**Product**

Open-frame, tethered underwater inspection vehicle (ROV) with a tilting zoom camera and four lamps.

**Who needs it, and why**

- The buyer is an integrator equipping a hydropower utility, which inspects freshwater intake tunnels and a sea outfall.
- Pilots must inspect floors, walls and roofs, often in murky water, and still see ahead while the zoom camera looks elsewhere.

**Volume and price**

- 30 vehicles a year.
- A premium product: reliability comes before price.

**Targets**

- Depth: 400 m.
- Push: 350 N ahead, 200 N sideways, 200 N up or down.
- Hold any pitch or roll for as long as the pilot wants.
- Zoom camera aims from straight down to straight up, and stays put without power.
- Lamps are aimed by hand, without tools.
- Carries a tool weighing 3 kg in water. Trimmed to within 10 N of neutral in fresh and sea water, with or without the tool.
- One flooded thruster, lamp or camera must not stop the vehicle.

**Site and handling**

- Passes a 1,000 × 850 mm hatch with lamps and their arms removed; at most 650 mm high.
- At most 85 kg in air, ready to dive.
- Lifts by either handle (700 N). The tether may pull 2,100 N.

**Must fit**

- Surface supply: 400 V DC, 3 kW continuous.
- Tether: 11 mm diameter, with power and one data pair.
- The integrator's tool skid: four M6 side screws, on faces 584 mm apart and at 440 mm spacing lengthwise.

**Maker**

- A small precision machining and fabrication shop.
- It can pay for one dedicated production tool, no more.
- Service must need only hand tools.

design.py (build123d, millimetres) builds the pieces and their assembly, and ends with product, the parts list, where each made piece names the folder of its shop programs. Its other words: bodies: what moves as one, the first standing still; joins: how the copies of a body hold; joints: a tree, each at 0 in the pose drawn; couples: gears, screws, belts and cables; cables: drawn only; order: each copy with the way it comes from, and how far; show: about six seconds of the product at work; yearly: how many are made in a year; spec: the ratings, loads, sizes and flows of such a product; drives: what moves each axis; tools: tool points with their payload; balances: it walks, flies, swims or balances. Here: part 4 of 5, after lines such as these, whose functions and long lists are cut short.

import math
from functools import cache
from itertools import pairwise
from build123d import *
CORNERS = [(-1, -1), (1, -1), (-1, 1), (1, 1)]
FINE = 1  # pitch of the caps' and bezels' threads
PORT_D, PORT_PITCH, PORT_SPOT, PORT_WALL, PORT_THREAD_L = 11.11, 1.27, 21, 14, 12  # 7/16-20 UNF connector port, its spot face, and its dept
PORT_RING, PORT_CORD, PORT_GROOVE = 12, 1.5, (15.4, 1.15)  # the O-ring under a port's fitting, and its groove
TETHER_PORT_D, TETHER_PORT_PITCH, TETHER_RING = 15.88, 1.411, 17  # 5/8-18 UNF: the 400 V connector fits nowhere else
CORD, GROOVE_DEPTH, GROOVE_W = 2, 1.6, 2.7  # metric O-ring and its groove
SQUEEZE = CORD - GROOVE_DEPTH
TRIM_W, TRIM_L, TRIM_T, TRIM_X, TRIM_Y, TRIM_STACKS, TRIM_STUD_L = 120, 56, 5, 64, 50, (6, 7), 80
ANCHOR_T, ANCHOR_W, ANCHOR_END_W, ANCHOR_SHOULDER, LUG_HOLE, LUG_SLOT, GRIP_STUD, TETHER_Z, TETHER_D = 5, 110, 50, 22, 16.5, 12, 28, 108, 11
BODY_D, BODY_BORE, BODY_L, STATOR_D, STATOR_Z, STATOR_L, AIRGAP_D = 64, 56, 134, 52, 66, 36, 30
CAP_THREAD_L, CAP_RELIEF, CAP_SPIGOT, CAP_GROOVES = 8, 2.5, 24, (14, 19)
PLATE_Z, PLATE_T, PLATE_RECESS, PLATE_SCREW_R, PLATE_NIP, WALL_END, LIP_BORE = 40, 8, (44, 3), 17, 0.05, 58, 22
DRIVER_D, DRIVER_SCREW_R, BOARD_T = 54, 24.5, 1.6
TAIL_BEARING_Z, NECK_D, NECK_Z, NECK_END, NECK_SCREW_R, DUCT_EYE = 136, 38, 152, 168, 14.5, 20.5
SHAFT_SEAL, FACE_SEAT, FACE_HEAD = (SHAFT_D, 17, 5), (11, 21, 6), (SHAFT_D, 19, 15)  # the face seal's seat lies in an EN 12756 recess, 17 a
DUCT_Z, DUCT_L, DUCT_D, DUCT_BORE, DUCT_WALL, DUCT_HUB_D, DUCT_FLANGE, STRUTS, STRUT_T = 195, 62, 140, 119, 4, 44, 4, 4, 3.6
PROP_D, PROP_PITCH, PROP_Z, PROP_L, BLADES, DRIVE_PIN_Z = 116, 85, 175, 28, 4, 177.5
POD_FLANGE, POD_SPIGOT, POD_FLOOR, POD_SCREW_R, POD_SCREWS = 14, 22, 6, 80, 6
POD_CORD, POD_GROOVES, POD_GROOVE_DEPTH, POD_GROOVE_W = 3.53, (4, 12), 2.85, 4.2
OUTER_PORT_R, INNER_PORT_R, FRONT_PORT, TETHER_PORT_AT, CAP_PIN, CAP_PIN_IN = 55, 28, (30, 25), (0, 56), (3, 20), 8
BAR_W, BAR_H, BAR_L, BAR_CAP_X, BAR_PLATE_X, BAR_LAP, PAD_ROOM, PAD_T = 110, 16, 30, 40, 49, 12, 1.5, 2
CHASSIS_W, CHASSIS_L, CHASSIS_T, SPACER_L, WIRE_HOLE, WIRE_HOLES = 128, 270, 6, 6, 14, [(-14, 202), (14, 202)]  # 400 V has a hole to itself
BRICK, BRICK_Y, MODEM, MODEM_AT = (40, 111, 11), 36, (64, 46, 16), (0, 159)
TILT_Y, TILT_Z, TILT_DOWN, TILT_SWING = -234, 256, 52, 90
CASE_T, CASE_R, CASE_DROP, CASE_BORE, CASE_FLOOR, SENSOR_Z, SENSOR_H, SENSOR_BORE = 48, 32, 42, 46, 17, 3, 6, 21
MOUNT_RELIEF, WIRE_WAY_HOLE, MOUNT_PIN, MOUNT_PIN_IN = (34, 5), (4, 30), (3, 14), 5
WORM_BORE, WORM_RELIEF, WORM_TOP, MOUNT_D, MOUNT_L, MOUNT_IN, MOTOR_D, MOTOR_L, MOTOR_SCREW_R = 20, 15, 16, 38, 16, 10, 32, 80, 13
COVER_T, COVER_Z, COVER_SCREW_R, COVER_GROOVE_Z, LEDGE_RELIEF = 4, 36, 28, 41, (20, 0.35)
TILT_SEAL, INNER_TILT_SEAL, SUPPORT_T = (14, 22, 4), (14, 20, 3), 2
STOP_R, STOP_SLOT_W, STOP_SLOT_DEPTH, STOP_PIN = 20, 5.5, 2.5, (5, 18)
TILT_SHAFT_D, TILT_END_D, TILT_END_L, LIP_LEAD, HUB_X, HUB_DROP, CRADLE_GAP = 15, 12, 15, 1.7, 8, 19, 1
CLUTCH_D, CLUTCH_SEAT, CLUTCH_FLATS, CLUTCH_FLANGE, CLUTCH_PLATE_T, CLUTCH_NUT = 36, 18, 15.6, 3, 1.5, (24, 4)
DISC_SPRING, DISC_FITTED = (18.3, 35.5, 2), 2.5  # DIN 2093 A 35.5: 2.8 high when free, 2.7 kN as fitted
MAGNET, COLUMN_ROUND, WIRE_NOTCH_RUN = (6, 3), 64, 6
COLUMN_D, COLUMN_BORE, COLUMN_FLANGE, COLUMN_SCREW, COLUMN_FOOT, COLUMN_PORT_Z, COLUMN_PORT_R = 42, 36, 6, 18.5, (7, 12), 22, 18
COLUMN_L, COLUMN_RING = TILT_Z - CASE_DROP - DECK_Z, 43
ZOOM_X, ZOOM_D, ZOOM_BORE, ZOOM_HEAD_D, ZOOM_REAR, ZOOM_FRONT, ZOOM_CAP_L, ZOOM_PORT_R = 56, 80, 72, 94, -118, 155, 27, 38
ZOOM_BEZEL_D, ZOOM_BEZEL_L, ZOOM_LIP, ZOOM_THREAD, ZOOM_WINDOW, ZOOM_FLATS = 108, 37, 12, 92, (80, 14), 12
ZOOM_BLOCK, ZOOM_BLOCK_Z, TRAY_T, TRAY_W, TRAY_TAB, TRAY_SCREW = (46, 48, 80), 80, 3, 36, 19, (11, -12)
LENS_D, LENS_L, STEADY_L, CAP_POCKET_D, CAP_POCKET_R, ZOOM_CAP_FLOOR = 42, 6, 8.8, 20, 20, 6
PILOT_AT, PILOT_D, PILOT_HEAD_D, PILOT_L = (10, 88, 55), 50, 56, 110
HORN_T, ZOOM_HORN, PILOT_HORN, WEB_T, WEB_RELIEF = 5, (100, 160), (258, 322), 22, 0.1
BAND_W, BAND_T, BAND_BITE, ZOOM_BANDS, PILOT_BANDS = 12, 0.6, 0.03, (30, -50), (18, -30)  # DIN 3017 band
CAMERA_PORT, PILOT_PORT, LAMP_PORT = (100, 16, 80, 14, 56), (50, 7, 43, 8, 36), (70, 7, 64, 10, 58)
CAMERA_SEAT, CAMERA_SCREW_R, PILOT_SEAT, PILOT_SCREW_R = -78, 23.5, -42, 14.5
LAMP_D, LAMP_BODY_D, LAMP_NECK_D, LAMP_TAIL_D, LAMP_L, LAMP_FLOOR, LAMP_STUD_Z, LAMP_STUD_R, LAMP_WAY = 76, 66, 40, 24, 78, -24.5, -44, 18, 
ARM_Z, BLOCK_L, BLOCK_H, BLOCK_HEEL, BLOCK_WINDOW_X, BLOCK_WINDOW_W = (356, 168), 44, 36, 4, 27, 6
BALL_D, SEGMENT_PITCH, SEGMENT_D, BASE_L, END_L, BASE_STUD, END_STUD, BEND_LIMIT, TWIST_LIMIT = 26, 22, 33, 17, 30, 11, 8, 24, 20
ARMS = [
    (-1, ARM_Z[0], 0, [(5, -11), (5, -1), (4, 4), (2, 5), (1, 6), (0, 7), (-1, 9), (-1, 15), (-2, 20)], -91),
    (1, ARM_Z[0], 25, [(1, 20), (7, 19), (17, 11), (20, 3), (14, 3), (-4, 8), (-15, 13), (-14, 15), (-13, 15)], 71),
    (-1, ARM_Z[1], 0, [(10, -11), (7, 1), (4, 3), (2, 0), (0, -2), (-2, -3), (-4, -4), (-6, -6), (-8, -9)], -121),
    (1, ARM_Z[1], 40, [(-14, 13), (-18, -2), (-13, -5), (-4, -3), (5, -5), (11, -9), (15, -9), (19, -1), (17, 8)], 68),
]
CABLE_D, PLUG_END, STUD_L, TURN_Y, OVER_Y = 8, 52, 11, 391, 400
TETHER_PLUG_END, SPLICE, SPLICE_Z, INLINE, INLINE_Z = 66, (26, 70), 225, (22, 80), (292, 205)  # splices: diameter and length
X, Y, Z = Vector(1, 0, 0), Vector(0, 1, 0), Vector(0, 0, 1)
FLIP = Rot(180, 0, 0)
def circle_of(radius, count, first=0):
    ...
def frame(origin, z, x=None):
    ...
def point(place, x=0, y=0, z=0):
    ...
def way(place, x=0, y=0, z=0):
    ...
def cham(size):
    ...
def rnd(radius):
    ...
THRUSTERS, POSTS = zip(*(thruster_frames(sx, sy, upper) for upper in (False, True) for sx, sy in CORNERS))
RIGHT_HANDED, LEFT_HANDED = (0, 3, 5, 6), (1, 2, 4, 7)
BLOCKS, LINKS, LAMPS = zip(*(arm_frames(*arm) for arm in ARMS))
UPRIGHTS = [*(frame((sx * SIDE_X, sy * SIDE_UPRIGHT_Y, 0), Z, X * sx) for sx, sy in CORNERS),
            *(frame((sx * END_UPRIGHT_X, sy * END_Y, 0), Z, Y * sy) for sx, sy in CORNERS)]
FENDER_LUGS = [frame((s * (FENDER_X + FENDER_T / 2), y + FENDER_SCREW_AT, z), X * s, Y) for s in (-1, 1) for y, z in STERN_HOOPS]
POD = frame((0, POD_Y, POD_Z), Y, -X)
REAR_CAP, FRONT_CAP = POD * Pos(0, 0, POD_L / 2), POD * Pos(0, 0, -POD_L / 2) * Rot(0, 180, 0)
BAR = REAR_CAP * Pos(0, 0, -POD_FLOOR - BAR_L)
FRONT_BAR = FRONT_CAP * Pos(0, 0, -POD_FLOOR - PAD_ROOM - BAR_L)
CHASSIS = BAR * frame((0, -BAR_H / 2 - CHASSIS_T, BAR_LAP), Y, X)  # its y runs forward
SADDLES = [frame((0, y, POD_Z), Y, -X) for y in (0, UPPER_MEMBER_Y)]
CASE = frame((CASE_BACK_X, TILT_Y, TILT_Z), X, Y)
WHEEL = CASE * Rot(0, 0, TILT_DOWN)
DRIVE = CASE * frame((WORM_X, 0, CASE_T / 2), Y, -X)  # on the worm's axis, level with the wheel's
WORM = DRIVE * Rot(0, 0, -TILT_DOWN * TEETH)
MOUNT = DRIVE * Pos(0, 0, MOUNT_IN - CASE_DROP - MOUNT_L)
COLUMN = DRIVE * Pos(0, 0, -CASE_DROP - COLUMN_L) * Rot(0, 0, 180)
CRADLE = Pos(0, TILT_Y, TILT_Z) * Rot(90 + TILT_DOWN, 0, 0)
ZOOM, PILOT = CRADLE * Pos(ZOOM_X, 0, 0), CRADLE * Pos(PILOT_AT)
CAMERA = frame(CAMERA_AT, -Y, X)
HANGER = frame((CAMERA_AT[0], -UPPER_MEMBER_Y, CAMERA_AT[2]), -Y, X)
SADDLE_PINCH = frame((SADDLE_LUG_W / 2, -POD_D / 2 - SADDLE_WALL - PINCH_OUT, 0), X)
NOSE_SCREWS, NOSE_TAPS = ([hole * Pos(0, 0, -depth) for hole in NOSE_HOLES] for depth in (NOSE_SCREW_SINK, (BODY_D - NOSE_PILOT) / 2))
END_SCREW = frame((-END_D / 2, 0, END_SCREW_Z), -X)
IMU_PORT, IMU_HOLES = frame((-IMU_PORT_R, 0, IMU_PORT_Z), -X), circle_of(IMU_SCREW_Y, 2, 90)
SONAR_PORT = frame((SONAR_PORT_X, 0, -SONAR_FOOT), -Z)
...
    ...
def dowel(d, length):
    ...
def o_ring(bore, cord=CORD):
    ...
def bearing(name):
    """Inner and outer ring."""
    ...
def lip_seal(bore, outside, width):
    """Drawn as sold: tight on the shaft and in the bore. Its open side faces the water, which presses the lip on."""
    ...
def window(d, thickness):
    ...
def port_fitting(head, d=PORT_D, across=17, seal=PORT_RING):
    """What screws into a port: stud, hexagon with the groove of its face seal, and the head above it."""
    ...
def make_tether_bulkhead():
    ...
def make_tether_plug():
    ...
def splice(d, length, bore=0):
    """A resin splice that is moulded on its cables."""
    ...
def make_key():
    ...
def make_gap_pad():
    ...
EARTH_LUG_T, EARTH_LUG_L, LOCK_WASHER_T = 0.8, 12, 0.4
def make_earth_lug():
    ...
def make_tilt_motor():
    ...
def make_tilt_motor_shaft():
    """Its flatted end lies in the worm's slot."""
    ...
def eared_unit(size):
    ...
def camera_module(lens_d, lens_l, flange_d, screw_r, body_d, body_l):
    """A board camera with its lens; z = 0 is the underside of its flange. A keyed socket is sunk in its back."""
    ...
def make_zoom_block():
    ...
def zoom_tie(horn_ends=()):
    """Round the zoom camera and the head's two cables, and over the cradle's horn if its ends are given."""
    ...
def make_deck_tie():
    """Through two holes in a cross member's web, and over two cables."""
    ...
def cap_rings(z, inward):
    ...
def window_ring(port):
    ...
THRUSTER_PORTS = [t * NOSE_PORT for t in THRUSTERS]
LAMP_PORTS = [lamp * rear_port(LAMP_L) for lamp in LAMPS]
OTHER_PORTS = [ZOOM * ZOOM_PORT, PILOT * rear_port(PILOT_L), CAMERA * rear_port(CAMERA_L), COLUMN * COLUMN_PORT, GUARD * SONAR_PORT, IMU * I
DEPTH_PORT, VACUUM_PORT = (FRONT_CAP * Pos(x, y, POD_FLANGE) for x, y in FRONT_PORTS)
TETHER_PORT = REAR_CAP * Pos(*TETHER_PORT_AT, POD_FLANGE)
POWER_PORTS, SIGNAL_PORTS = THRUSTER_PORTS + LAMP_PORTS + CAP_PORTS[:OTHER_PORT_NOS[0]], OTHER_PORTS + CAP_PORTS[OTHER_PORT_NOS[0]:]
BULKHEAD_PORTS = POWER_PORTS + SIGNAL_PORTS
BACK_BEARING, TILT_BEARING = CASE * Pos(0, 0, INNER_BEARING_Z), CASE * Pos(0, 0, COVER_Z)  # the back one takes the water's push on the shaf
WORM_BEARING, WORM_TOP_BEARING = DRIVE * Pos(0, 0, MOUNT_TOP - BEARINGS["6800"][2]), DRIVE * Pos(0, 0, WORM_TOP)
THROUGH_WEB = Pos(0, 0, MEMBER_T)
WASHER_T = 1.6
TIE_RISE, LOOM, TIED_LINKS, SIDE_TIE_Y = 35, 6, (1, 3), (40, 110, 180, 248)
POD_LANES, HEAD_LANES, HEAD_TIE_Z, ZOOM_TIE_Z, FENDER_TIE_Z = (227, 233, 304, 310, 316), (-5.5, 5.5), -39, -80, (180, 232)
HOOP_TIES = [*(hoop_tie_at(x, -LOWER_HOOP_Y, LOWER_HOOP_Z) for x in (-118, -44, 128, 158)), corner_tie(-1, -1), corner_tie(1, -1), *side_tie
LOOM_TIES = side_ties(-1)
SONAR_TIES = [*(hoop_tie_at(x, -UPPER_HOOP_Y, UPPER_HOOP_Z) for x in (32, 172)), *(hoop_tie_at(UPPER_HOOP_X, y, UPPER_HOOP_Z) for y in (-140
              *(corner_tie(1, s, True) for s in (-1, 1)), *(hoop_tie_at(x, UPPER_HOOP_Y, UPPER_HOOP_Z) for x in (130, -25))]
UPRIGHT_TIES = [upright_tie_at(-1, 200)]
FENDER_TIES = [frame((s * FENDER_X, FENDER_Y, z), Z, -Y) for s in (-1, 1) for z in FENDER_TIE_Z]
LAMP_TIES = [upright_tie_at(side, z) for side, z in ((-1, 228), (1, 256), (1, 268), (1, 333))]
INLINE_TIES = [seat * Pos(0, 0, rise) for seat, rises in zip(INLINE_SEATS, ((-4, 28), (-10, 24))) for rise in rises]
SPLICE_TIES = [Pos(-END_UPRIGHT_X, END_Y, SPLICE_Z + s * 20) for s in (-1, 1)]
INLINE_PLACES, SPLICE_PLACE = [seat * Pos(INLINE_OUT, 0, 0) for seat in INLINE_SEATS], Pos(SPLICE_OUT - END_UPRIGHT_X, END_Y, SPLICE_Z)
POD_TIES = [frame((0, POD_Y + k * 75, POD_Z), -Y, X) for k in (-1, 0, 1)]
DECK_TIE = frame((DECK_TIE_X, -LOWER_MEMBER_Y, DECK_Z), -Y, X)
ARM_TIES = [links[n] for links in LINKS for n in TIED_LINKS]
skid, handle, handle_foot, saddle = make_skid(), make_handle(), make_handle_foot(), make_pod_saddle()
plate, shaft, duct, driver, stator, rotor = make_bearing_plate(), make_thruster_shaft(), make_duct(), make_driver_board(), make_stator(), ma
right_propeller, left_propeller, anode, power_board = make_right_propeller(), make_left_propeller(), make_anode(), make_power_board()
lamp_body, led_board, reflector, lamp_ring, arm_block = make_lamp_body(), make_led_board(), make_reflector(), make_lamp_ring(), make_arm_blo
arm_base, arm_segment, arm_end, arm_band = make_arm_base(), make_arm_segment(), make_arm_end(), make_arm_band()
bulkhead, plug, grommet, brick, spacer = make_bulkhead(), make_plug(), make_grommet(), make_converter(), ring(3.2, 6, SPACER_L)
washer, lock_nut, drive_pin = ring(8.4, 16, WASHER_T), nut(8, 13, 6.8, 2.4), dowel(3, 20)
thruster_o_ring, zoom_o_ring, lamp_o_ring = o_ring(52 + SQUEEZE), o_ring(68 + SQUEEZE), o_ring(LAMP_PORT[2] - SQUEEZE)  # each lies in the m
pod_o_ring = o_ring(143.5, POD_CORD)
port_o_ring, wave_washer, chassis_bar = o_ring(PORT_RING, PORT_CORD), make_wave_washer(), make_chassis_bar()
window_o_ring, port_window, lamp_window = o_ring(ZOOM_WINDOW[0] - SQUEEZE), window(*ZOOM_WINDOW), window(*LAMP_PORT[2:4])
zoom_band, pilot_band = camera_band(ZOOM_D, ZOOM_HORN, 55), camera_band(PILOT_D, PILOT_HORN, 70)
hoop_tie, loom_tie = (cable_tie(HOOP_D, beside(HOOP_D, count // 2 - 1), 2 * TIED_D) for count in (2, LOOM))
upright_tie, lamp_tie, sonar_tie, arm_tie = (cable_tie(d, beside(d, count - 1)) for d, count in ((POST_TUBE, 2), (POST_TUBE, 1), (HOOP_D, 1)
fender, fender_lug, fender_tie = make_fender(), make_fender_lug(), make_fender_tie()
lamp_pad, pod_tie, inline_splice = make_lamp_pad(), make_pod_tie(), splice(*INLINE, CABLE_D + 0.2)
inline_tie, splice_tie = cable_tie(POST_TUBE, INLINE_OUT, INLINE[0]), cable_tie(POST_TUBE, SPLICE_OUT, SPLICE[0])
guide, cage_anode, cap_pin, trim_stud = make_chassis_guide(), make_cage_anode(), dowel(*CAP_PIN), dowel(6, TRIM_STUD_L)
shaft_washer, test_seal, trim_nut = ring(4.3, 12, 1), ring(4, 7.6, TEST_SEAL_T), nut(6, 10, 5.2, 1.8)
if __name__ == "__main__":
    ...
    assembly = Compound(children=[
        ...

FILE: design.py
        *[t * Pos(0, 0, FRONT_BEARING_Z) * FLIP * shaft_washer for t in THRUSTERS],  # Shaft washer
        *[t * Pos(0, 0, FRONT_BEARING_Z - 1) * FLIP * screw(4, 10) for t in THRUSTERS],  # Shaft screw
        *[t * Pos(0, 0, PLATE_Z) * FLIP * driver for t in THRUSTERS],  # Driver board
        *[t * Pos(x, y, PLATE_Z - BOARD_T) * FLIP * screw(2.5, 6) for t in THRUSTERS for x, y in DRIVER_HOLES],  # Driver screw
        *[t * duct for t in THRUSTERS],  # Duct
        *[t * Pos(x, y, NECK_END + DUCT_FLANGE) * screw(3, 10, "countersunk") for t in THRUSTERS for x, y in NECK_HOLES],  # Duct screw
        *[t * frame((-10, 0, DRIVE_PIN_Z), X) * drive_pin for t in THRUSTERS],  # Drive pin
        *[THRUSTERS[k] * right_propeller for k in RIGHT_HANDED],  # Right propeller
        *[THRUSTERS[k] * left_propeller for k in LEFT_HANDED],  # Left propeller
        *[t * Pos(0, 0, PROP_END) * washer for t in THRUSTERS],  # Propeller washer
        *[t * Pos(0, 0, PROP_END + WASHER_T) * lock_nut for t in THRUSTERS],  # Propeller nut

        POD * make_pod_tube(),  # Pod tube-1
        REAR_CAP * make_connector_cap(),  # Connector cap-1
        FRONT_CAP * make_front_cap(),  # Front cap-1
        *[cap * Pos(0, 0, -start - POD_GROOVE_W / 2) * pod_o_ring for cap in (REAR_CAP, FRONT_CAP) for start in POD_GROOVES],  # Pod O-ring
        *[cap * Pos(x, y, POD_FLANGE) * screw(4, 25) for cap in (REAR_CAP, FRONT_CAP) for x, y in POD_HOLES],  # Pod screw
        *[POD * face * Pos(*CAP_PIN_AT, -CAP_PIN_IN) * cap_pin for face in POD_ENDS],  # Cap pin
        DEPTH_PORT * port_fitting([(14, 6), (14, 12, cham(1)), (5, 12), (5, 9), (0, 9)]),  # Depth sensor-1
        VACUUM_PORT * port_fitting([(12, 6), (12, 13, rnd(2)), (0, 13)]),  # Vacuum plug-1
        *[FRONT_CAP * Pos(x, y, POD_FLANGE) * FLIP * anode for x, y in POD_ANODES],  # Pod anode
        *[place * saddle for place in SADDLES],  # Pod saddle
        *[foot * THROUGH_WEB * screw(8, 20) for foot in SADDLE_FEET],  # Saddle screw
        *[place * SADDLE_PINCH * screw(6, 35) for place in SADDLES],  # Saddle pinch screw
        *[place * chassis_bar for place in (BAR, FRONT_BAR)],  # Chassis bar
        FRONT_BAR * Pos(0, 0, BAR_L) * make_gap_pad(),  # Gap pad-1
        *[BAR * Pos(h) * FLIP * screw(5, 40) for h in BAR_CAP_HOLES],  # Bar screw
        CHASSIS * make_chassis(),  # Chassis-1
        *[CHASSIS * Pos(h) * FLIP * screw(5, 16, "button") for h in CHASSIS_BAR_HOLES],  # Chassis screw
        *[CHASSIS * Pos(h) * grommet for h in WIRE_HOLES],  # Grommet
        *[place * guide for place in GUIDES],  # Chassis guide
        *[place * seat * screw(3, 12) for place in GUIDES for seat in GUIDE_SEATS],  # Guide screw
        CHASSIS * CONTROL * make_control_board(),  # Control board-1
        *[CHASSIS * place * power_board for place in POWERS],  # Power board
        *[CHASSIS * seat * Pos(0, 0, -SPACER_L) * spacer for seat in BOARD_SEATS],  # Spacer
        *[CHASSIS * seat * Pos(0, 0, BOARD_T) * screw(3, 12) for seat in BOARD_SEATS],  # Board screw
        *[CHASSIS * place * brick for place in BRICKS],  # Converter
        CHASSIS * MODEM_PLACE * eared_unit(MODEM),  # Modem-1
        *[CHASSIS * seat * Pos(0, 0, UNIT_EAR) * screw(3, 8) for seat in UNIT_SEATS],  # Unit screw
        CHASSIS * EARTH_SEAT * make_earth_lug(),  # Earth lug-1
        CHASSIS * EARTH_SEAT * Pos(0, 0, EARTH_LUG_T) * ring(3.2, 6, LOCK_WASHER_T),  # Earth lock washer-1
        CHASSIS * EARTH_SEAT * Pos(0, 0, EARTH_LUG_T + LOCK_WASHER_T) * screw(3, 6),  # Earth screw-1

        COLUMN * make_tilt_column(),  # Tilt column-1
        *[foot * THROUGH_WEB * screw(5, 12) for foot in COLUMN_FEET],  # Column screw
        COLUMN * Pos(0, 0, COLUMN_L - GROOVE_DEPTH / 2) * o_ring(COLUMN_RING - CORD),  # Column O-ring-1
        *[COLUMN * Pos(x, y, COLUMN_L - COLUMN_FLANGE) * FLIP * screw(4, 16) for x, y in COLUMN_HOLES],  # Flange screw
        CASE * make_tilt_case(),  # Tilt case-1
        CASE * make_tilt_cover(),  # Tilt cover-1
        CASE * Pos(0, 0, COVER_GROOVE_Z + GROOVE_W / 2) * o_ring(42 + SQUEEZE),  # Cover O-ring-1
        *[CASE * Pos(x, y, COVER_TOP) * screw(3, 10, "countersunk") for x, y in COVER_HOLES],  # Cover screw
        CASE * Pos(0, 0, INNER_TILT_SEAL_Z) * lip_seal(*INNER_TILT_SEAL),  # Inner tilt seal-1
        CASE * Pos(0, 0, SUPPORT_Z) * make_support_ring(),  # Support ring-1
        CASE * Pos(0, 0, TILT_SEAL_Z) * lip_seal(*TILT_SEAL),  # Tilt seal-1
        BACK_BEARING * bearing("6902")[0],  # Back bearing inner-1
        BACK_BEARING * bearing("6902")[1],  # Back bearing outer-1
        TILT_BEARING * bearing("6802")[0],  # Tilt bearing inner-1
        TILT_BEARING * bearing("6802")[1],  # Tilt bearing outer-1
        WHEEL * make_tilt_shaft(),  # Tilt shaft-1
        WHEEL * make_worm_wheel(),  # Worm wheel-1
        WHEEL * Pos(0, 0, CLUTCH_PLATE_Z) * make_clutch_plate(),  # Clutch plate-1
        WHEEL * Pos(0, 0, DISC_Z) * make_clutch_spring(),  # Clutch spring-1
        WHEEL * Pos(0, 0, DISC_Z + DISC_FITTED) * nut(CLUTCH_SEAT, *CLUTCH_NUT),  # Clutch nut-1
        WHEEL * Pos(0, 0, TILT_SHAFT_Z) * dowel(*MAGNET),  # Sensor magnet-1
        CASE * Pos(0, 0, SENSOR_Z) * turned([(0, 0), (SENSOR_BORE - 0.2, 0, cham(0.5)), (SENSOR_BORE - 0.2, SENSOR_H), (0, SENSOR_H)]),  # Angle sensor-1
        WORM * make_worm(),  # Worm-1
        WORM_BEARING * bearing("6800")[0],  # Worm bearing inner-1
        WORM_BEARING * bearing("6800")[1],  # Worm bearing outer-1
        WORM_TOP_BEARING * bearing("626")[0],  # Worm top bearing inner-1
        WORM_TOP_BEARING * bearing("626")[1],  # Worm top bearing outer-1
        MOUNT * make_motor_mount(),  # Motor mount-1
        MOUNT * Pos(*MOUNT_PIN_AT, MOUNT_L - MOUNT_PIN_IN) * dowel(*MOUNT_PIN),  # Mount pin-1
        MOUNT * make_tilt_motor(),  # Tilt motor-1
        WORM * Pos(0, 0, MOUNT_TOP - MOUNT_L) * make_tilt_motor_shaft(),  # Tilt motor shaft-1
        *[MOUNT * Pos(x, y, MOUNT_L) * screw(3, 20) for x, y in MOTOR_HOLES],  # Motor screw
        CRADLE * make_cradle(),  # Cradle-1
        WHEEL * KEY * make_key(),  # Cradle key-1
        CRADLE * CRADLE_SCREW * screw(5, 20),  # Cradle screw-1
        CRADLE * frame((CRADLE_GAP + STOP_PIN_DEPTH - 0.5, STOP_R, 0), -X) * dowel(*STOP_PIN),  # Stop pin-1
        *[ZOOM * Pos(0, 0, z) * zoom_band for z in ZOOM_BANDS],  # Zoom band
        *[CRADLE * Pos(*PILOT_AT[:2], z) * pilot_band for z in PILOT_BANDS],  # Pilot band

        ZOOM * make_zoom_housing(),  # Zoom housing-1
        ZOOM * make_zoom_bezel(),  # Zoom bezel-1
        ZOOM * make_zoom_cap(),  # Zoom cap-1
        *[ZOOM * at * zoom_o_ring for at in (*cap_rings(ZOOM_REAR, 1), Pos(0, 0, STEADY_Z + STEADY_L / 2))],  # Zoom O-ring
        ZOOM * Pos(0, 0, STEADY_Z) * make_zoom_steady(),  # Zoom steady-1
        ZOOM * make_zoom_tray(),  # Zoom tray-1
        ZOOM * make_zoom_block(),  # Zoom block-1
        *[ZOOM * Pos(x, y, TRAY_Z + TRAY_T) * screw(3, 8, "button") for x, y in TRAY_TAB_HOLES],  # Tray screw
        *[ZOOM * frame((x, TRAY_Y - TRAY_T, z), -Y) * screw(3, 8, "button") for x, z in TRAY_BLOCK_HOLES],  # Block screw
        *[place * port_window for place in (ZOOM * Pos(0, 0, ZOOM_GLASS_Z), CAMERA * Pos(0, 0, -CAMERA_PORT[1]))],  # Camera window
        *[place * window_o_ring for place in (ZOOM * Pos(0, 0, ZOOM_GLASS_Z - ZOOM_WINDOW[1] / 2), CAMERA * window_ring(CAMERA_PORT))],  # Window O-ring
        HANGER * make_camera_hanger(),  # Camera hanger-1
        CAMERA * make_camera_housing(),  # Camera housing-1
        CAMERA * make_camera_ring(),  # Camera ring-1
        CAMERA * Pos(0, 0, CAMERA_SEAT) * camera_module(40, 46, 54, CAMERA_SCREW_R, 38, 24),  # Camera module-1
        PILOT * make_pilot_housing(),  # Pilot housing-1
        PILOT * make_pilot_ring(),  # Pilot ring-1
        PILOT * Pos(0, 0, -PILOT_PORT[1]) * window(*PILOT_PORT[2:4]),  # Pilot window-1
        PILOT * window_ring(PILOT_PORT) * o_ring(PILOT_PORT[2] - SQUEEZE),  # Pilot O-ring-1
        PILOT * Pos(0, 0, PILOT_SEAT) * camera_module(22, 25, 35, PILOT_SCREW_R, 23, 30),  # Pilot module-1
        *[camera * Pos(x, y, seat + 2) * screw(2.5, 6) for camera, seat, r in ((PILOT, PILOT_SEAT, PILOT_SCREW_R), (CAMERA, CAMERA_SEAT, CAMERA_SCREW_R)) for x, y in circle_of(r, 2)],  # Module screw

        *[place * arm_block for place in BLOCKS],  # Arm block
        *[(place if side > 0 else place * FLIP) * arm_band for place, (side, *_) in zip(BLOCKS, ARMS)],  # Arm band
        *[place * frame((BLOCK_L + BASE_L, 0, 0), X) * arm_base for place in BLOCKS],  # Arm base
        *[link * arm_segment for links in LINKS for link in links[:-1]],  # Arm segment
        *[links[-1] * arm_end for links in LINKS],  # Arm end
        *[links[-1] * END_SCREW * screw(4, 6, "button") for links in LINKS],  # Arm screw
        *[lamp * lamp_body for lamp in LAMPS],  # Lamp body
        *[lamp * Pos(0, 0, LAMP_FLOOR) * lamp_pad for lamp in LAMPS],  # Lamp pad
        *[lamp * Pos(0, 0, LED_BOARD_Z) * led_board for lamp in LAMPS],  # LED board
        *[lamp * reflector for lamp in LAMPS],  # Reflector
        *[lamp * Pos(x, y, REFLECTOR_TOP - REFLECTOR_SINK[1]) * screw(2.5, 8) for lamp in LAMPS for x, y in REFLECTOR_HOLES],  # Reflector screw
        *[lamp * window_ring(LAMP_PORT) * lamp_o_ring for lamp in LAMPS],  # Lamp O-ring
        *[lamp * Pos(0, 0, -LAMP_PORT[1]) * lamp_window for lamp in LAMPS],  # Lamp window
        *[lamp * lamp_ring for lamp in LAMPS],  # Lamp ring

        *[port * bulkhead for port in POWER_PORTS],  # Bulkhead
        *[port * bulkhead for port in SIGNAL_PORTS],  # Signal bulkhead
        *[port * Pos(0, 0, PORT_GROOVE[1] / 2) * port_o_ring for port in (*BULKHEAD_PORTS, DEPTH_PORT, VACUUM_PORT)],  # Port O-ring
        *[port * plug for port in THRUSTER_PORTS],  # Thruster plug
        *[port * plug for port in POWER_PORTS[len(THRUSTER_PORTS):]],  # Plug
        *[port * plug for port in SIGNAL_PORTS],  # Signal plug
        TETHER_PORT * make_tether_bulkhead(),  # Tether bulkhead-1
        TETHER_PORT * Pos(0, 0, PORT_GROOVE[1] / 2) * o_ring(TETHER_RING, PORT_CORD),  # Tether O-ring-1
        TETHER_PORT * make_tether_plug(),  # Tether plug-1
        SPLICE_PLACE * splice(*SPLICE),  # Lamp splice-1
        *[place * inline_splice for place in INLINE_PLACES],  # Inline splice
        *[place * hoop_tie for place in HOOP_TIES],  # Hoop tie
        *[place * loom_tie for place in LOOM_TIES],  # Loom tie
        *[place * sonar_tie for place in SONAR_TIES],  # Sonar tie
        *[place * upright_tie for place in UPRIGHT_TIES],  # Upright tie
        *[place * lamp_tie for place in LAMP_TIES],  # Lamp tie
        *[place * inline_tie for place in INLINE_TIES],  # Inline tie
        *[place * splice_tie for place in SPLICE_TIES],  # Splice tie
        *[place * pod_tie for place in POD_TIES],  # Pod tie
        *[place * fender_tie for place in FENDER_TIES],  # Fender tie
        ZOOM * Pos(0, 0, HEAD_TIE_Z) * zoom_tie(ZOOM_HORN),  # Head tie-1
        ZOOM * Pos(0, 0, ZOOM_TIE_Z) * zoom_tie(),  # Zoom tie-1
        DECK_TIE * make_deck_tie(),  # Deck tie-1
        *[place * arm_tie for place in ARM_TIES],  # Arm tie
    ])


# ---------------------------------------------------------------- the product
def one(name, k=0):
    return f"{name}-{k + 1}"


def some(name, count, lot=0):
    """The lot-th run of so many copies."""
    return [one(name, lot * count + k) for k in range(count)]


def xyz(vector):
    return [round(v, 4) for v in vector]


def made(name, material, finish, threads=()):
    entry = {"folder": name.lower().replace(" ", "_"), "material": material, "finish": finish}
    return {name: {**entry, "threads": list(threads)} if threads else entry}


def bought(name, what, finish=None, material=None, grams=None, threads=(), flexible=False):
    extras = {"finish": finish, "material": material, "grams": grams, "threads": list(threads), "flexible": flexible}
    return {name: {"bought": what, **{key: value for key, value in extras.items() if value}}}


def thread(male, d, pitch, start, end, place=Pos()):
    return {"male": male, "d": d, "pitch": pitch, "from": xyz(point(place, z=start)), "to": xyz(point(place, z=end))}


def mouth_thread(bore, z, inward):
    return thread(False, bore + 2, FINE, z, z + inward * CAP_THREAD_L)


def spigot_thread(bore, z, inward):
    return thread(True, bore + 2, FINE, z + inward * CAP_RELIEF, z + inward * CAP_THREAD_L)


def port_thread(port):
    return thread(False, port[0], FINE, 0, 2.2 - port[1])


def ring_thread(port):
    return thread(True, port[0], FINE, 0, -port[1])


STEEL, ALLOY, ACETAL = "stainless steel 316", "aluminium 6061-T6", "acetal (POM)"
BRIGHT, BLACK, YELLOW, PLASTIC, RUBBER = "polished stainless steel", "#17181a anodised", "#e3df12 paint", "black plastic", "black rubber"
STUD = thread(True, PORT_D, PORT_PITCH, 0, -STUD_L)
PLUG_THREAD = [thread(False, 15, 1, 8, 20)]
FLEX_ARM = "ball-and-socket flex arm, 3/4 in acetal segments, stainless M10 and M8 studs"
THRUSTER_MOTOR = "frameless brushless motor 52 x 36, 48 V 350 W, 1.0 N m at 3000 rpm"
FACE_SEAL = "balanced mechanical face seal for a 10 shaft, carbon on silicon carbide, 75 bar, 10 m/s"
TILT_MOTOR = "geared DC motor 32 mm, 24 V 6 W, 0.25 N m at 170 rpm"
# The three kinds of connector have different pin patterns, and don't mate with each other
CONNECTOR = {"power": "micro circular, 6 contacts, 300 V 20 A", "signal": "micro circular, 8 contacts, 300 V 5 A", "tether": "circular, 5 contacts, keyed, 600 V 20 A"}
BULKHEAD, PLUG = ({kind: f"wet-mate {what}, {size}" for kind, size in CONNECTOR.items()} for what in ("bulkhead connector", "cable plug with locking sleeve"))

PIECES = {}

for entry in [
    *(made(name, STEEL, BRIGHT) for name in ("Lower hoop", "Upper hoop", "Upright", "Fender lug", "Side rail", "Tether lug", "Handle", "Handle post", "Handle foot", "Guard plate", "Inner guard", "Outer guard")),
    *(made(name, STEEL, "stainless steel") for name in ("Lower member", "End member", "Middle member", "Trim plate", "Float insert", "Thruster shaft", "Clutch plate")),
    made("Tilt shaft", STEEL, "stainless steel", [thread(True, CLUTCH_SEAT, FINE, DISC_Z + 1, COVER_Z)]),
    made("Lower float", "foam", YELLOW), made("Upper float", "foam", YELLOW), made("Trim float", "foam", "black paint"),
    made("Skid", "PP", PLASTIC), made("Floor plate", "PP", PLASTIC),
    *(made(name, ACETAL, PLASTIC) for name in ("Float sleeve", "Pod saddle", "Arm block", "Zoom steady", "Fender")),
    *(made(name, "PA12", PLASTIC) for name in ("Right propeller", "Left propeller", "Chassis guide")), made("Duct", "PBT-GF30", PLASTIC),
    *(made(name, ALLOY, BLACK) for name in ("Lower post", "Upper post", "Camera hanger", "Pod tube", "Connector cap", "Front cap", "Tilt column", "Tilt case", "Tilt cover", "Bearing plate", "Nose cap", "Cradle")),
    *(made(name, ALLOY, "aluminium") for name in ("Chassis bar", "Chassis", "Motor mount")),
    *(made(name, "FR4", "green") for name in ("Driver board", "Control board", "Power board")), made("LED board", "FR4", "white"),
    made("Thruster tube", ALLOY, BLACK, [mouth_thread(BODY_BORE, BODY_L, -1)]),
    made("Tail cap", ALLOY, BLACK, [spigot_thread(BODY_BORE, BODY_L, -1)]),
    made("Worm", "steel C45", "steel"), made("Support ring", "phosphor bronze", "bronze"),
    made("Zoom housing", ALLOY, "polished aluminium", [mouth_thread(ZOOM_BORE, ZOOM_REAR, 1), thread(True, ZOOM_THREAD, FINE, *ZOOM_THREAD_Z)]),
    made("Zoom bezel", ALLOY, "#3c4044 anodised", [thread(False, ZOOM_THREAD, FINE, ZOOM_THREAD_Z[0] - 2, ZOOM_GLASS_Z - 3)]),
    made("Zoom cap", ALLOY, BLACK, [spigot_thread(ZOOM_BORE, ZOOM_REAR, 1)]),
    made("Zoom tray", "aluminium 5052-H32", "aluminium"), made("Reflector", ALLOY, "polished aluminium"),
    made("Camera housing", ALLOY, BLACK, [port_thread(CAMERA_PORT)]), made("Camera ring", ALLOY, "aluminium", [ring_thread(CAMERA_PORT)]),
    made("Pilot housing", ALLOY, BLACK, [port_thread(PILOT_PORT)]), made("Pilot ring", ALLOY, BLACK, [ring_thread(PILOT_PORT)]),
    made("Lamp body", ALLOY, BLACK, [port_thread(LAMP_PORT)]), made("Lamp ring", ALLOY, "polished aluminium", [ring_thread(LAMP_PORT)]),
    *(bought(name, size, "stainless steel", STEEL) for name, size in {
        "Tether nut": "ISO7040 M16", "Float washer": "ISO7089 M8", "Lower float bolt": "ISO4762 M8x70", "Upper float bolt": "ISO4762 M8x130", "Float nut": "ISO7040 M8",
        "Anode stud": "ISO4762 M8x30", "Anode nut": "ISO7040 M8", "Trim nut": "ISO7040 M6", "Skid washer": "ISO7089 M6", "Skid screw": "ISO7380 M6x16",
        "Side screw": "ISO4762 M6x12", "Handle screw": "ISO4762 M8x16", "Guard screw": "ISO7380 M6x12", "Inertial screw": "ISO7380 M6x16",
        "Post screw": "ISO4762 M6x12", "Pinch screw": "ISO4762 M6x25", "Driver screw": "ISO4762 M2.5x6", "Duct screw": "ISO10642 M3x10",
        "Nose screw": "ISO10642 M3x8", "Test screw": "ISO7380 M4x10", "Plate screw": "ISO10642 M3x12", "Shaft screw": "ISO4762 M4x10",
        "Cap pin": "ISO2338 3x20", "Guide screw": "ISO4762 M3x12", "Arm screw": "ISO7380 M4x6", "Fender screw": "ISO4762 M6x30", "Fender washer": "ISO7089 M6", "Fender nut": "ISO7040 M6",
        "Drive pin": "ISO2338 3x20", "Propeller washer": "ISO7089 M8", "Propeller nut": "ISO7040 M8", "Pod screw": "ISO4762 M4x25",
        "Saddle screw": "ISO4762 M8x20", "Saddle pinch screw": "ISO4762 M6x35", "Bar screw": "ISO4762 M5x40", "Chassis screw": "ISO7380 M5x16",
        "Board screw": "ISO4762 M3x12", "Unit screw": "ISO4762 M3x8", "Earth screw": "ISO4762 M3x6", "Column screw": "ISO4762 M5x12", "Flange screw": "ISO4762 M4x16",
        "Cover screw": "ISO10642 M3x10", "Motor screw": "ISO4762 M3x20", "Mount pin": "ISO2338 3x14", "Cradle screw": "ISO4762 M5x20", "Stop pin": "ISO2338 5x18",
        "Tray screw": "ISO7380 M3x8", "Block screw": "ISO7380 M3x8", "Module screw": "ISO4762 M2.5x6", "Reflector screw": "ISO4762 M2.5x8"}.items()),
    *(bought(name, "ORING " + size, RUBBER, "rubber NBR") for name, size in {
        "Thruster O-ring": "52x2", "Pod O-ring": "142.47x3.53", "Column O-ring": "41x2", "Cover O-ring": "42x2", "Zoom O-ring": "68x2",
        "Window O-ring": "80x2", "Pilot O-ring": "43x2", "Lamp O-ring": "64x2", "Port O-ring": "12x1.5", "Tether O-ring": "17x1.5"}.items()),
    *(bought(f"{name} {side}", "BEARING " + size) for side in ("inner", "outer")
      for name, size in (("Thruster bearing", "6000"), ("Back bearing", "6902"), ("Tilt bearing", "6802"), ("Worm bearing", "6800"), ("Worm top bearing", "626"))),
    bought("Sensor magnet", "MAGNET 6x3"),  # magnetised across its diameter
    bought("Wave washer", "wave spring washer for a 26 mm bearing seat, 25.4 x 20 x 0.3", "steel", "spring steel", 0.5, flexible=True),
    bought("Skid bush", "spacer 6.2 x 8 x 6", "stainless steel", STEEL, 1), bought("Cradle key", "parallel key DIN 6885 A 4 x 4 x 10", "stainless steel", STEEL, 1.2),
    bought("Shaft washer", "large washer ISO 7093, 4.3 x 12 x 1", "stainless steel", STEEL, 0.8), bought("Test seal", "bonded seal for M4", RUBBER, "rubber NBR", 0.2),
    bought("Trim stud", "stud bolt DIN 976 M6 x 80", "stainless steel", STEEL, 15, [thread(True, 6, 1, 0, TRIM_STUD_L)]),
    bought("Grommet", "grommet 11 for a 14 hole in 6 plate", RUBBER, "rubber NBR", 1),
    bought("Gap pad", "thermal gap pad 110 x 16 x 2, 5 W/mK", "grey rubber", "silicone", 11),
    bought("Lamp pad", "thermal gap pad 57 x 0.5, insulating, die-cut, 5 W/mK", "grey rubber", "silicone", 4),
    *(bought(name, "rotary shaft seal {} x {} x {}, FKM with a PTFE lip, 75 bar".format(*size), RUBBER, "rubber FKM", 2)
      for name, size in (("Shaft seal", SHAFT_SEAL), ("Tilt seal", TILT_SEAL), ("Inner tilt seal", INNER_TILT_SEAL))),
    bought("Face seal seat", FACE_SEAL, "dark grey plastic", "ceramic", 4), bought("Face seal head", FACE_SEAL, "stainless steel", STEEL, 10),
    bought("Worm wheel", "throated worm wheel, CuSn12, module 0.8, 50 teeth, for a 10 worm at 25 centres, 7 wide, bore 18 H7", "bronze", "phosphor bronze", 64),
    bought("Clutch spring", "disc spring DIN 2093 A 35.5, 35.5 x 18.3 x 2, 2.8 high", "blackened steel", "spring steel", 11),
    bought("Clutch nut", "thin hexagon nut M18 x 1, 24 across, 4 high", "stainless steel", STEEL, 8, [thread(False, CLUTCH_SEAT, FINE, 0, CLUTCH_NUT[1])]),
    bought("Stator", THRUSTER_MOTOR, "copper", "steel", 390), bought("Rotor", THRUSTER_MOTOR, "dark steel", "steel", 155),
    bought("Tilt motor", TILT_MOTOR, "steel", "steel", 270, [thread(False, 3, 0.5, 0, -6, Pos(h)) for h in MOTOR_HOLES]),
    bought("Tilt motor shaft", TILT_MOTOR, "steel", "steel", 4),
    bought("Angle sensor", "magnetic absolute angle sensor, 14 bit, 5 V, potted", PLASTIC, "plastic", 4),
    *(bought(name, "zinc pencil anode 7 x 15, M4 stud", "zinc", "zinc", 4, [thread(True, 4, 0.7, 0, 6)]) for name in ("Anode", "Pod anode")),
    bought("Cage anode", "zinc disc anode 70 x 13 with a steel core, for M8", "zinc", "zinc", 330),
    *(bought(name, BULKHEAD[kind] + ", 7/16-20 UNF", "stainless steel", STEEL, 32, [STUD, thread(True, 15, 1, 8, 20)]) for name, kind in (("Bulkhead", "power"), ("Signal bulkhead", "signal"))),
    *(bought(name, PLUG[kind], finish, "plastic", 18, PLUG_THREAD)
      for name, kind, finish in (("Thruster plug", "power", "#c8281e plastic"), ("Plug", "power", PLASTIC), ("Signal plug", "signal", PLASTIC))),
    bought("Tether bulkhead", BULKHEAD["tether"] + ", 5/8-18 UNF", "stainless steel", STEEL, 60, [thread(True, TETHER_PORT_D, TETHER_PORT_PITCH, 0, -STUD_L), thread(True, 20, 1, 8, 22)]),
    bought("Tether plug", PLUG["tether"], PLASTIC, "plastic", 35, [thread(False, 20, 1, 8, 22)]),
    bought("Lamp splice", "resin branch splice 26 x 70, four cables to one", PLASTIC, "plastic", 45), bought("Inline splice", "resin cable splice 22 x 80", "#4a4d50 plastic", "plastic", 32),
    bought("Depth sensor", "depth sensor 100 bar, 5 V, 7/16-20 UNF", "stainless steel", STEEL, 25, [STUD]),
    bought("Vacuum plug", "vacuum test plug, 7/16-20 UNF", "stainless steel", STEEL, 25, [STUD]),
    bought("Tether grip", "tether termination with bend restrictor, M16, 10 kN", PLASTIC, "plastic", 160, [thread(True, 16, 2, -ANCHOR_T, -GRIP_STUD)]),
    bought("Sonar", "scanning sonar 700 kHz, 24 V 4 W, 750 m", PLASTIC, "plastic", 320, [thread(False, PORT_D, PORT_PITCH, 0, -13, SONAR_PORT)]),
    bought("Earth lug", "crimp ring terminal M3, 1.5 mm2", "tin", "copper", 0.7), bought("Earth lock washer", "serrated lock washer DIN 6798 A3.2", "stainless steel", STEEL, 0.06),
    bought("Spacer", "spacer 3.2 x 6 x 6", "white plastic", "PA6", 0.2),
    bought("Converter", "DC/DC bus converter 400 V to 48 V 2200 W, isolated, chassis mount, screw terminals", "aluminium", "aluminium", 190),
    bought("Modem", "tether modem, Ethernet over one pair with video encoder and RS-485 port, 24 V 5 W", PLASTIC, "plastic", 70),
    bought("Inertial unit", "subsea inertial attitude and heading sensor, RS-485, 24 V 0.7 W, 1000 m", BLACK, "aluminium", 120, [thread(False, PORT_D, PORT_PITCH, 0, -PORT_WALL, IMU_PORT)]),
    bought("Zoom block", "HD zoom camera block 10x, RS-485 control, 24 V 4 W", "dark grey plastic", "plastic", 210,
           [thread(False, 3, 0.5, 0, -6, frame((x, TRAY_Y, z), -Y)) for x, z in TRAY_BLOCK_HOLES]),
    bought("Camera module", "low-light camera module with wide lens, 24 V 3 W", PLASTIC, "plastic", 120),
    bought("Pilot module", "pilot camera module with lens, 24 V 2 W", "#16306e plastic", "plastic", 35),
    bought("Camera window", "toughened glass window 80 x 14", "clear", "glass", 156),
    bought("Pilot window", "toughened glass window 43 x 8", "clear", "glass", 26),
    bought("Lamp window", "toughened glass window 64 x 10", "clear", "glass", 72),
    *(bought(name, f"worm-drive hose clamp {size}, 12 wide", BRIGHT, STEEL, grams, flexible=True) for name, size, grams in (("Zoom band", "70-90", 23), ("Pilot band", "50-70", 17), ("Arm band", "25-40", 13))),
    bought("Arm base", FLEX_ARM, PLASTIC, ACETAL, 30, [thread(True, 10, 1.5, -BASE_L, -BASE_L - BASE_STUD)]), bought("Arm segment", FLEX_ARM, PLASTIC, ACETAL, 18),
    bought("Arm end", FLEX_ARM, PLASTIC, ACETAL, 23, [thread(True, 8, 1.25, END_L, END_L + END_STUD), thread(False, 4, 0.7, 0, -7, END_SCREW)]),
    *(bought(f"{name} tie", "cable tie 4 wide, trimmed to length", PLASTIC, "PA6", 1) for name in ("Hoop", "Loom", "Sonar", "Upright", "Lamp", "Inline", "Splice", "Pod", "Fender", "Head", "Zoom", "Deck", "Arm")),
]:
    PIECES.update(entry)

BALLS = len(ARMS[0][3])
PROPELLERS = {k: one(name, n) for name, hand in (("Right propeller", RIGHT_HANDED), ("Left propeller", LEFT_HANDED)) for n, k in enumerate(hand)}
THRUSTER_NAMES = [f"{level} {end} {side} propeller" for level in ("lower", "upper") for end in ("front", "rear") for side in ("left", "right")]
ARM_NAMES = [f"{level} {side} arm" for level in ("upper", "lower") for side in ("left", "right")]
ARM_PIECES = [[one("Arm base", k), *some("Arm segment", BALLS - 1, k), one("Arm end", k)] for k in range(4)]
CLUTCH = ["Clutch plate-1", "Clutch spring-1", "Clutch nut-1"]
POST_COPIES = some("Lower post", 4) + some("Upper post", 4)
# Ports count on as in BULKHEAD_PORTS
LAMP_NO = len(THRUSTER_PORTS)
ZOOM_NO, PILOT_NO, CAMERA_NO, COLUMN_NO, SONAR_NO, IMU_NO = (len(POWER_PORTS) + k for k in range(len(OTHER_PORTS)))
POD_NOS = [*range(LAMP_NO + len(LAMP_PORTS), ZOOM_NO), *range(IMU_NO + 1, len(BULKHEAD_PORTS))]


def port_of(no):
    """A port's seal and bulkhead."""
    return [one("Port O-ring", no), one("Bulkhead", no) if no < ZOOM_NO else one("Signal bulkhead", no - ZOOM_NO)]


def plug_of(no):
    return one("Plug", no - LAMP_NO) if no < ZOOM_NO else one("Signal plug", no - ZOOM_NO)


def riders(k, n):
    """What an arm's link carries: a cable tie, or the lamp."""
    if n < BALLS - 1:
        return [tie for tie, link in zip(some("Arm tie", len(TIED_LINKS), k), TIED_LINKS) if link == n]
    return [*(one(name, k) for name in ("Lamp body", "Lamp pad", "LED board", "Reflector", "Lamp O-ring", "Lamp window", "Lamp ring", "Plug", "Arm screw")), *port_of(LAMP_NO + k), *some("Reflector screw", 3, k)]


BODIES = {
    "frame": ["Lower hoop-1"],
    **{name: [one("Thruster shaft", k), one("Rotor", k), *some("Thruster bearing inner", 2, k), one("Drive pin", k), PROPELLERS[k],
              *(one(part, k) for part in ("Propeller washer", "Propeller nut", "Shaft washer", "Shaft screw", "Face seal head"))] for k, name in enumerate(THRUSTER_NAMES)},
    "tilt head": ["Tilt shaft-1", "Worm wheel-1", *CLUTCH, "Sensor magnet-1", "Back bearing inner-1", "Tilt bearing inner-1", "Cradle-1", "Cradle key-1", "Cradle screw-1", "Stop pin-1",
                  *some("Zoom band", 2), *some("Pilot band", 2), "Zoom housing-1", "Zoom bezel-1", "Zoom cap-1", *some("Zoom O-ring", 3), "Zoom steady-1", "Zoom tray-1", "Zoom block-1",
                  *some("Tray screw", 2), *some("Block screw", 2), "Camera window-1", "Window O-ring-1", "Pilot housing-1", "Pilot ring-1", "Pilot window-1",
                  "Pilot O-ring-1", "Pilot module-1", "Head tie-1", "Zoom tie-1", *some("Module screw", 2), *(name for n in (ZOOM_NO, PILOT_NO) for name in (*port_of(n), plug_of(n)))],
    "worm": ["Worm-1", "Worm bearing inner-1", "Worm top bearing inner-1", "Tilt motor shaft-1"],
    **{f"{name} {n + 1}": [ARM_PIECES[k][n + 1], *riders(k, n)] for k, name in enumerate(ARM_NAMES) for n in range(BALLS)},
}


def hoop_half_at(name, x):
    return one(name, 0 if x > 0 else 1)


HOOP_TIE_SETS = [("Hoop tie", "Lower hoop", HOOP_TIES), ("Loom tie", "Lower hoop", LOOM_TIES), ("Sonar tie", "Upper hoop", SONAR_TIES)]
JOINS = [
    # TIG welds of the cage, the handles and the sonar's guard
    *([*some(name, 2), "weld"] for name in ("Lower hoop", "Upper hoop")),
    *([one("Upright", k), hoop_half_at(name, place.position.X), "weld"] for k, place in enumerate(UPRIGHTS) for name in ("Lower hoop", "Upper hoop")),
    *([one("Fender lug", k), hoop_half_at(("Lower hoop", "Upper hoop")[k % 2], place.position.X), "weld"] for k, place in enumerate(FENDER_LUGS)),
    *([one("Side rail", k % 2), one("Upright", k), "weld"] for k in range(4)),
    *([beam, half, "weld"] for beam in some("Lower member", 2) for half in some("Lower hoop", 2)),
    *([beam, half, "weld"] for beam in [*some("End member", 2), "Middle member-1"] for half in some("Upper hoop", 2)),
    *(["Tether lug-1", held, "weld"] for held in (*some("Lower hoop", 2), "Lower member-2")),
    *([stud, "Lower member-2", "weld"] for stud in some("Anode stud", 2)),
    *([one("Handle foot", k), one("Handle", k % 2), "weld"] for k in range(4)),
    *([one("Handle post", k), held, "weld"] for k in range(2) for held in (one("Handle", k), one("Handle foot", 4 + k))),
    ["Inner guard-1", "Guard plate-1", "weld"], ["Outer guard-1", "Guard plate-1", "weld"], ["Outer guard-1", "Inner guard-1", "weld"],
    # Pressed bearings (k5), pins (m6 in H7) and seals have their interference in their tolerances, and go in with retaining compound
    *([one("Float insert", k), "Lower float-1" if k < len(LOWER_SEATS) else "Upper float-1", "glue"] for k in range(len(LOWER_SEATS + GUARD_SEATS))),
    *(join for k in range(8) for join in (
        [one("Stator", k), one("Thruster tube", k), "glue"], [one("Rotor", k), one("Thruster shaft", k), "glue"],
        [one("Thruster bearing inner", 2 * k + 1), one("Thruster shaft", k), "press"],
        *([one(seal, k), one("Tail cap", k), "press"] for seal in ("Shaft seal", "Face seal seat")), [one("Face seal head", k), one("Thruster shaft", k), "press"],
        [one("Drive pin", k), one("Thruster shaft", k), "press"], [POST_COPIES[k], one("Thruster tube", k), "clamp"])),
    *([saddle_copy, "Pod tube-1", "clamp"] for saddle_copy in some("Pod saddle", 2)),
    *([pin, "Pod tube-1", "press"] for pin in some("Cap pin", 2)),
    ["Camera hanger-1", "Camera housing-1", "clamp"], ["Cradle-1", "Tilt shaft-1", "clamp"],
    *([copy, "Tilt shaft-1", "press"] for copy in ("Back bearing inner-1", "Tilt bearing inner-1")),
    *([seal, "Tilt cover-1", "press"] for seal in ("Tilt seal-1", "Inner tilt seal-1")),
    ["Worm bearing inner-1", "Worm-1", "press"], ["Worm top bearing outer-1", "Tilt case-1", "press"], ["Mount pin-1", "Motor mount-1", "press"],
    ["Stop pin-1", "Cradle-1", "press"], ["Gap pad-1", "Chassis bar-2", "glue"], ["Sensor magnet-1", "Tilt shaft-1", "glue"], ["Angle sensor-1", "Tilt case-1", "glue"],
    *([band, held, "clamp"] for name in ("Zoom", "Pilot") for band in some(f"{name} band", 2) for held in ("Cradle-1", f"{name} housing-1")),
    *([one("Arm band", k), held, "clamp"] for k in range(4) for held in (one("Arm block", k), one("Upright", k % 2))),
    # A ball snaps into the next socket, which grips it by friction alone
    *([*pair, "snap"] for pieces in ARM_PIECES for pair in pairwise(pieces[1:])),
    *([one(name, k), hoop_half_at(hoop, place.position.X), "tie"] for name, hoop, places in HOOP_TIE_SETS for k, place in enumerate(places)),
    *([tie, "Upright-1", "tie"] for tie in some("Upright tie", len(UPRIGHT_TIES))),
    *([one("Lamp tie", k), one("Upright", place.position.X > 0), "tie"] for k, place in enumerate(LAMP_TIES)),
    *([tie, one(held, k), "tie"] for k in range(2) for tie in some("Inline tie", 2, k) for held in ("Upright", "Inline splice")),
    *([tie, held, "tie"] for tie in some("Splice tie", 2) for held in ("Upright-7", "Lamp splice-1")),
    *([tie, one("Fender", k), "tie"] for k in range(2) for tie in some("Fender tie", len(FENDER_TIE_Z), k)),
    *([tie, "Pod tube-1", "tie"] for tie in some("Pod tie", len(POD_TIES))),
    ["Head tie-1", "Zoom housing-1", "tie"], ["Zoom tie-1", "Zoom housing-1", "tie"], ["Deck tie-1", "Lower member-1", "tie"],
    *([tie, ARM_PIECES[k][n + 1], "tie"] for k in range(4) for n in TIED_LINKS for tie in riders(k, n)),
]


def hinge(name, moves, place, **more):
    return {"name": name, "type": "hinge", "on": "frame", "moves": moves, "at": xyz(place.position), "axis": xyz(way(place, z=1)), **more}


def arm_ball(k, n):
    # A ball bends BEND_LIMIT every way from straight; its range here is the part of that which is left on all sides as it is set.
    # It would twist without end, but the lamp's cable allows TWIST_LIMIT a ball
    name, link, left = ARM_NAMES[k], LINKS[k][n], round(BEND_LIMIT - math.hypot(*ARMS[k][3][n]))
    return {"name": f"{name} {n + 1}", "type": "ball", "on": f"{name} {n}" if n else "frame", "moves": f"{name} {n + 1}",
            "at": xyz(link.position), "axis": xyz(way(link, z=1)), "range": {"tilt": [-left, left], "lean": [-left, left], "turn": [-TWIST_LIMIT, TWIST_LIMIT]},
            "holds_by": ARM_PIECES[k][n:n + 2]}


JOINTS = [
    *(hinge(name, name, place * Pos(0, 0, TAIL_BEARING_Z)) for name, place in zip(THRUSTER_NAMES, THRUSTERS)),
    hinge("tilt", "tilt head", CASE * Pos(0, 0, CASE_T / 2), range=[-TILT_SWING - TILT_DOWN, TILT_SWING - TILT_DOWN]),
    hinge("worm", "worm", DRIVE),
    *(arm_ball(k, n) for k in range(4) for n in range(BALLS)),
]


def put(copies, source=None, travel=0, **more):
    step = {"put": [copies] if isinstance(copies, str) else list(copies), **more}
    return step if source is None else {**step, "from": xyz(source), "travel": travel}


def put_by(copies, *moves):
    return put(copies, path=[xyz(move) for move in moves])


def put_each(copies, source, travel):
    return [put(copy, source, travel) for copy in copies]


def wound(copies):
    return put(copies, in_place="wound")


def rings_of(name, k=0):
    return [one(f"{name} inner", k), one(f"{name} outer", k)]


def thruster_steps(k):
    aft, side = way(THRUSTERS[k], z=1), way(THRUSTERS[k], x=1)
    seals, o_rings = (one("Shaft seal", k), one("Face seal seat", k)), some("Thruster O-ring", 4, k)
    return [
        {"group": f"rotor {k + 1}", "steps": [put(one("Thruster shaft", k)), put(one("Rotor", k), -aft, 70), put(rings_of("Thruster bearing", 2 * k + 1), aft, 90)]},
        # The lip seal is packed with grease
        {"group": f"tail {k + 1}", "steps": [put(one("Tail cap", k)), put(o_rings[2:], -aft, 20), *put_each(seals, aft, 20), put(one("Wave washer", k), -aft, 45)]},
        {"group": f"nose {k + 1}", "steps": [put(one("Nose cap", k)), put(o_rings[:2], aft, 40), *put_each(port_of(k), side, 20), put(one("Anode", k), -aft, 12)]},
        {"group": f"thruster {k + 1}", "steps": [
            put(one("Thruster tube", k)), put(one("Stator", k), aft, 85), put(rings_of("Thruster bearing", 2 * k), -aft, 65),
            put(one("Bearing plate", k), -aft, 55), put(some("Plate screw", 3, k), -aft, 60), put(f"@rotor {k + 1}", aft, 95),
            *put_each((one("Shaft washer", k), one("Shaft screw", k)), -aft, 65), put(f"@tail {k + 1}", aft, 115),
            put(one("Driver board", k), -aft, 50), put(some("Driver screw", 2, k), -aft, 50), put(f"@nose {k + 1}", -aft, 35),
            *(put(copy, way(THRUSTERS[k] * seat, z=1), 12) for copy, seat in zip(some("Nose screw", 3, k), NOSE_SCREWS)),
            *put_each((one("Test seal", k), one("Test screw", k)), -aft, 15), put(POST_COPIES[k], aft, 165),
            put(one("Pinch screw", k), way(POSTS[k], x=1), 60), put(one("Face seal head", k), aft, 60), put(one("Duct", k), aft, 75), put(some("Duct screw", 3, k), aft, 70),
            put_by(one("Drive pin", k), side * 24, aft * 60), put(PROPELLERS[k], aft, 60), put(one("Propeller washer", k), aft, 30), put(one("Propeller nut", k), aft, 30)]},
    ]


def thruster_fitting(k):
    """Each comes in through the bow or the stern, then moves sideways onto its cross member."""
    (sx, sy), upper = CORNERS[k % 4], k >= 4
    moves = (-Z * 2, -Y * sy * 25, -Z * 135, -X * sx * 135, Y * sy * 475) if upper else (Z * 58, -X * sx * 190, Y * sy * 450)
    return [put_by(f"@thruster {k + 1}", *moves), put(some("Post screw", 2, k), Z if upper else -Z, 30)]


def lamp_steps(k):
    ahead, outward = way(LAMPS[k], z=1), way(BLOCKS[k], x=1)
    return [
        {"group": f"lamp {k + 1}", "steps": [
            put(one("Lamp body", k)), *put_each(port_of(LAMP_NO + k), -ahead, 20), *(put(one(part, k), ahead, 35) for part in ("Lamp pad", "LED board", "Reflector")),
            put(some("Reflector screw", 3, k), ahead, 40), put(one("Lamp O-ring", k), ahead, 20), put(one("Lamp window", k), ahead, 25), put(one("Lamp ring", k), ahead, 15)]},
        put(one("Arm block", k), outward, 60), wound(one("Arm band", k)), put(ARM_PIECES[k][:2], outward, 80),
        *(put(copy, way(link, z=1), 30) for copy, link in zip(ARM_PIECES[k][2:], LINKS[k][1:])),
        put(f"@lamp {k + 1}", way(LINKS[k][-1], z=1), 80), put(one("Arm screw", k), -ahead, 12), put(one("Plug", k), -ahead, 200), wound(some("Arm tie", len(TIED_LINKS), k)),
    ]


def trim_float_steps(k):
    outward = X * (2 * k - 1) * 260
    return [{"group": f"trim float {k + 1}", "steps": [put(one("Trim float", k)), put(one("Float sleeve", 6 + k), -Z, 65)]},
            put_by(f"@trim float {k + 1}", -Z * 30, outward), put(one("Float washer", 4 + k), Z, 50), put(one("Upper float bolt", k), Z, 160),
            *(put_by(copy, -Z * 30, outward) for copy in (one("Float washer", 6 + k), one("Float nut", 4 + k)))]


AHEAD, ABOVE = way(CRADLE, z=1), way(CRADLE, y=1)
# Screws without a lock nut go in with medium threadlocker; O-rings and the worm are greased
ORDER = [
    put("Lower hoop-1"), put("Lower hoop-2", -X, 30), put(some("Lower member", 2), -Z, 40), put("Tether lug-1", -Z, 80), put(some("Anode stud", 2), -Z, 45),
    put(some("Upright", 2), Z, 40), put(some("Side rail", 2), Y, 620), put_by(some("Upright", 2, 1), Y * 10, Z * 420), put(some("Upright", 4, 1), Z, 420),
    put("Upper hoop-1", Z, 40), put("Upper hoop-2", Z, 40), put([*some("End member", 2), "Middle member-1"], Z, 40), put(some("Fender lug", 4), Y, 20),
    put(some("Cage anode", 2), Z, 40), put(some("Anode nut", 2), Z, 30),
    *({"group": f"{side} handle", "steps": [put(one("Handle", k)), put(one("Handle post", k), -Z, 20), put(some("Handle foot", 6)[k::2], -Z, 50)]}
      for k, side in enumerate(("left", "right"))),
    *(step for k in range(8) for step in thruster_steps(k)),
    *(step for k in (4, 5, 6, 7, 0, 1, 2, 3) for step in thruster_fitting(k)),

    {"group": "chassis", "steps": [
        put("Chassis-1"), put(some("Grommet", 2), Z, 15), put("Chassis bar-2", Z, 20), put(some("Chassis screw", 2, 1), -Z, 25), put("Gap pad-1", -Y, 10),
        put(some("Spacer", 4), Z, 15), put("Control board-1", Z, 20), put(some("Board screw", 4), Z, 20),
        put(some("Spacer", 8)[4:] + some("Spacer", 4, 2), -Z, 15), put(some("Power board", 2), -Z, 20), put(some("Board screw", 12)[4:], -Z, 20),
        put(some("Converter", 2), -Z, 20), put(some("Unit screw", 4), -Z, 20), *(put(f"Earth {part}-1", Z, 25) for part in ("lug", "lock washer", "screw")),
        put("Modem-1", Z, 25), put(some("Unit screw", 2, 2), Z, 25),
        *(put(copies, side, 20) for k, side in enumerate((-X, X)) for copies in (one("Chassis guide", k), some("Guide screw", 3, k)))]},
    {"group": "connector end", "steps": [
        put("Connector cap-1"), put(some("Pod O-ring", 2), -Y, 30), *put_each(zip(*map(port_of, POD_NOS), ("Tether O-ring-1", "Tether bulkhead-1")), Y, 20),
        put("Chassis bar-1", -Y, 25), put(some("Bar screw", 2), -Y, 50), put_by("@chassis", -Z, -Y * 40), put(some("Chassis screw", 2), -Z, 100)]},
    {"group": "front end", "steps": [put("Front cap-1"), put(some("Pod O-ring", 2, 1), Y, 30),
                                     *put_each((some("Port O-ring", len(BULKHEAD_PORTS) + 2)[-2:], ["Depth sensor-1", "Vacuum plug-1"], some("Pod anode", 2)), -Y, 20)]},
    {"group": "pod", "steps": [
        put("Pod tube-1"), put("Cap pin-1", Y, 15), put("Cap pin-2", -Y, 15), put("@connector end", Y, 320), put(some("Pod screw", POD_SCREWS), Y, 50), put("@front end", -Y, 30), put(some("Pod screw", POD_SCREWS, 1), -Y, 40),
        put("Pod saddle-1", -Y, 70), put("Pod saddle-2", Y, 80), put(some("Saddle pinch screw", 2), -X, 120)]},
    put_by("@pod", -Z * 70, Y * 470), put(some("Saddle screw", 4), Z, 35),

    {"group": "tilt output", "steps": [
        put("Tilt shaft-1"), put("Sensor magnet-1", -X, 10), put(rings_of("Back bearing"), -X, 15), put("Worm wheel-1", X, 55),
        *put_each(CLUTCH, X, 45), put(rings_of("Tilt bearing"), X, 40)]},
    {"group": "tilt lid", "steps": [put("Tilt cover-1"), put("Cover O-ring-1", -X, 15), *put_each(("Inner tilt seal-1", "Support ring-1", "Tilt seal-1"), X, 15)]},
    {"group": "tilt worm", "steps": [put("Worm-1"), put(rings_of("Worm bearing"), -Z, 15)]},
    {"group": "tilt drive", "steps": [put("Motor mount-1"), put("Mount pin-1", Z, 12), put(["Tilt motor-1", "Tilt motor shaft-1"], -Z, 25), put(some("Motor screw", 2), Z, 25)]},
    {"group": "zoom rear", "steps": [
        put("Zoom cap-1"), put(some("Zoom O-ring", 2), AHEAD, 20), *put_each(port_of(ZOOM_NO), -ABOVE, 20), put("Zoom tray-1", AHEAD, 10),
        put(some("Tray screw", 2), AHEAD, 220), put("Zoom block-1", ABOVE, 70), put(some("Block screw", 2), -ABOVE, 25)]},
    {"group": "zoom camera", "steps": [
        put("Zoom housing-1"), put("@zoom rear", -AHEAD, 255),
        {"group": "steady", "steps": [put("Zoom steady-1"), put("Zoom O-ring-3", AHEAD, 10)]}, put("@steady", AHEAD, 30), put("Window O-ring-1", AHEAD, 15), put("Camera window-1", AHEAD, 20), put("Zoom bezel-1", AHEAD, 35)]},
    {"group": "pilot camera", "steps": [
        put("Pilot housing-1"), *put_each(port_of(PILOT_NO), -AHEAD, 20), put("Pilot module-1", AHEAD, 80), put(some("Module screw", 2), AHEAD, 55),
        put("Pilot O-ring-1", AHEAD, 20), put("Pilot window-1", AHEAD, 20), put("Pilot ring-1", AHEAD, 15)]},
    {"group": "cradle", "steps": [put("Cradle-1"), put("Stop pin-1", -X, 20)]},
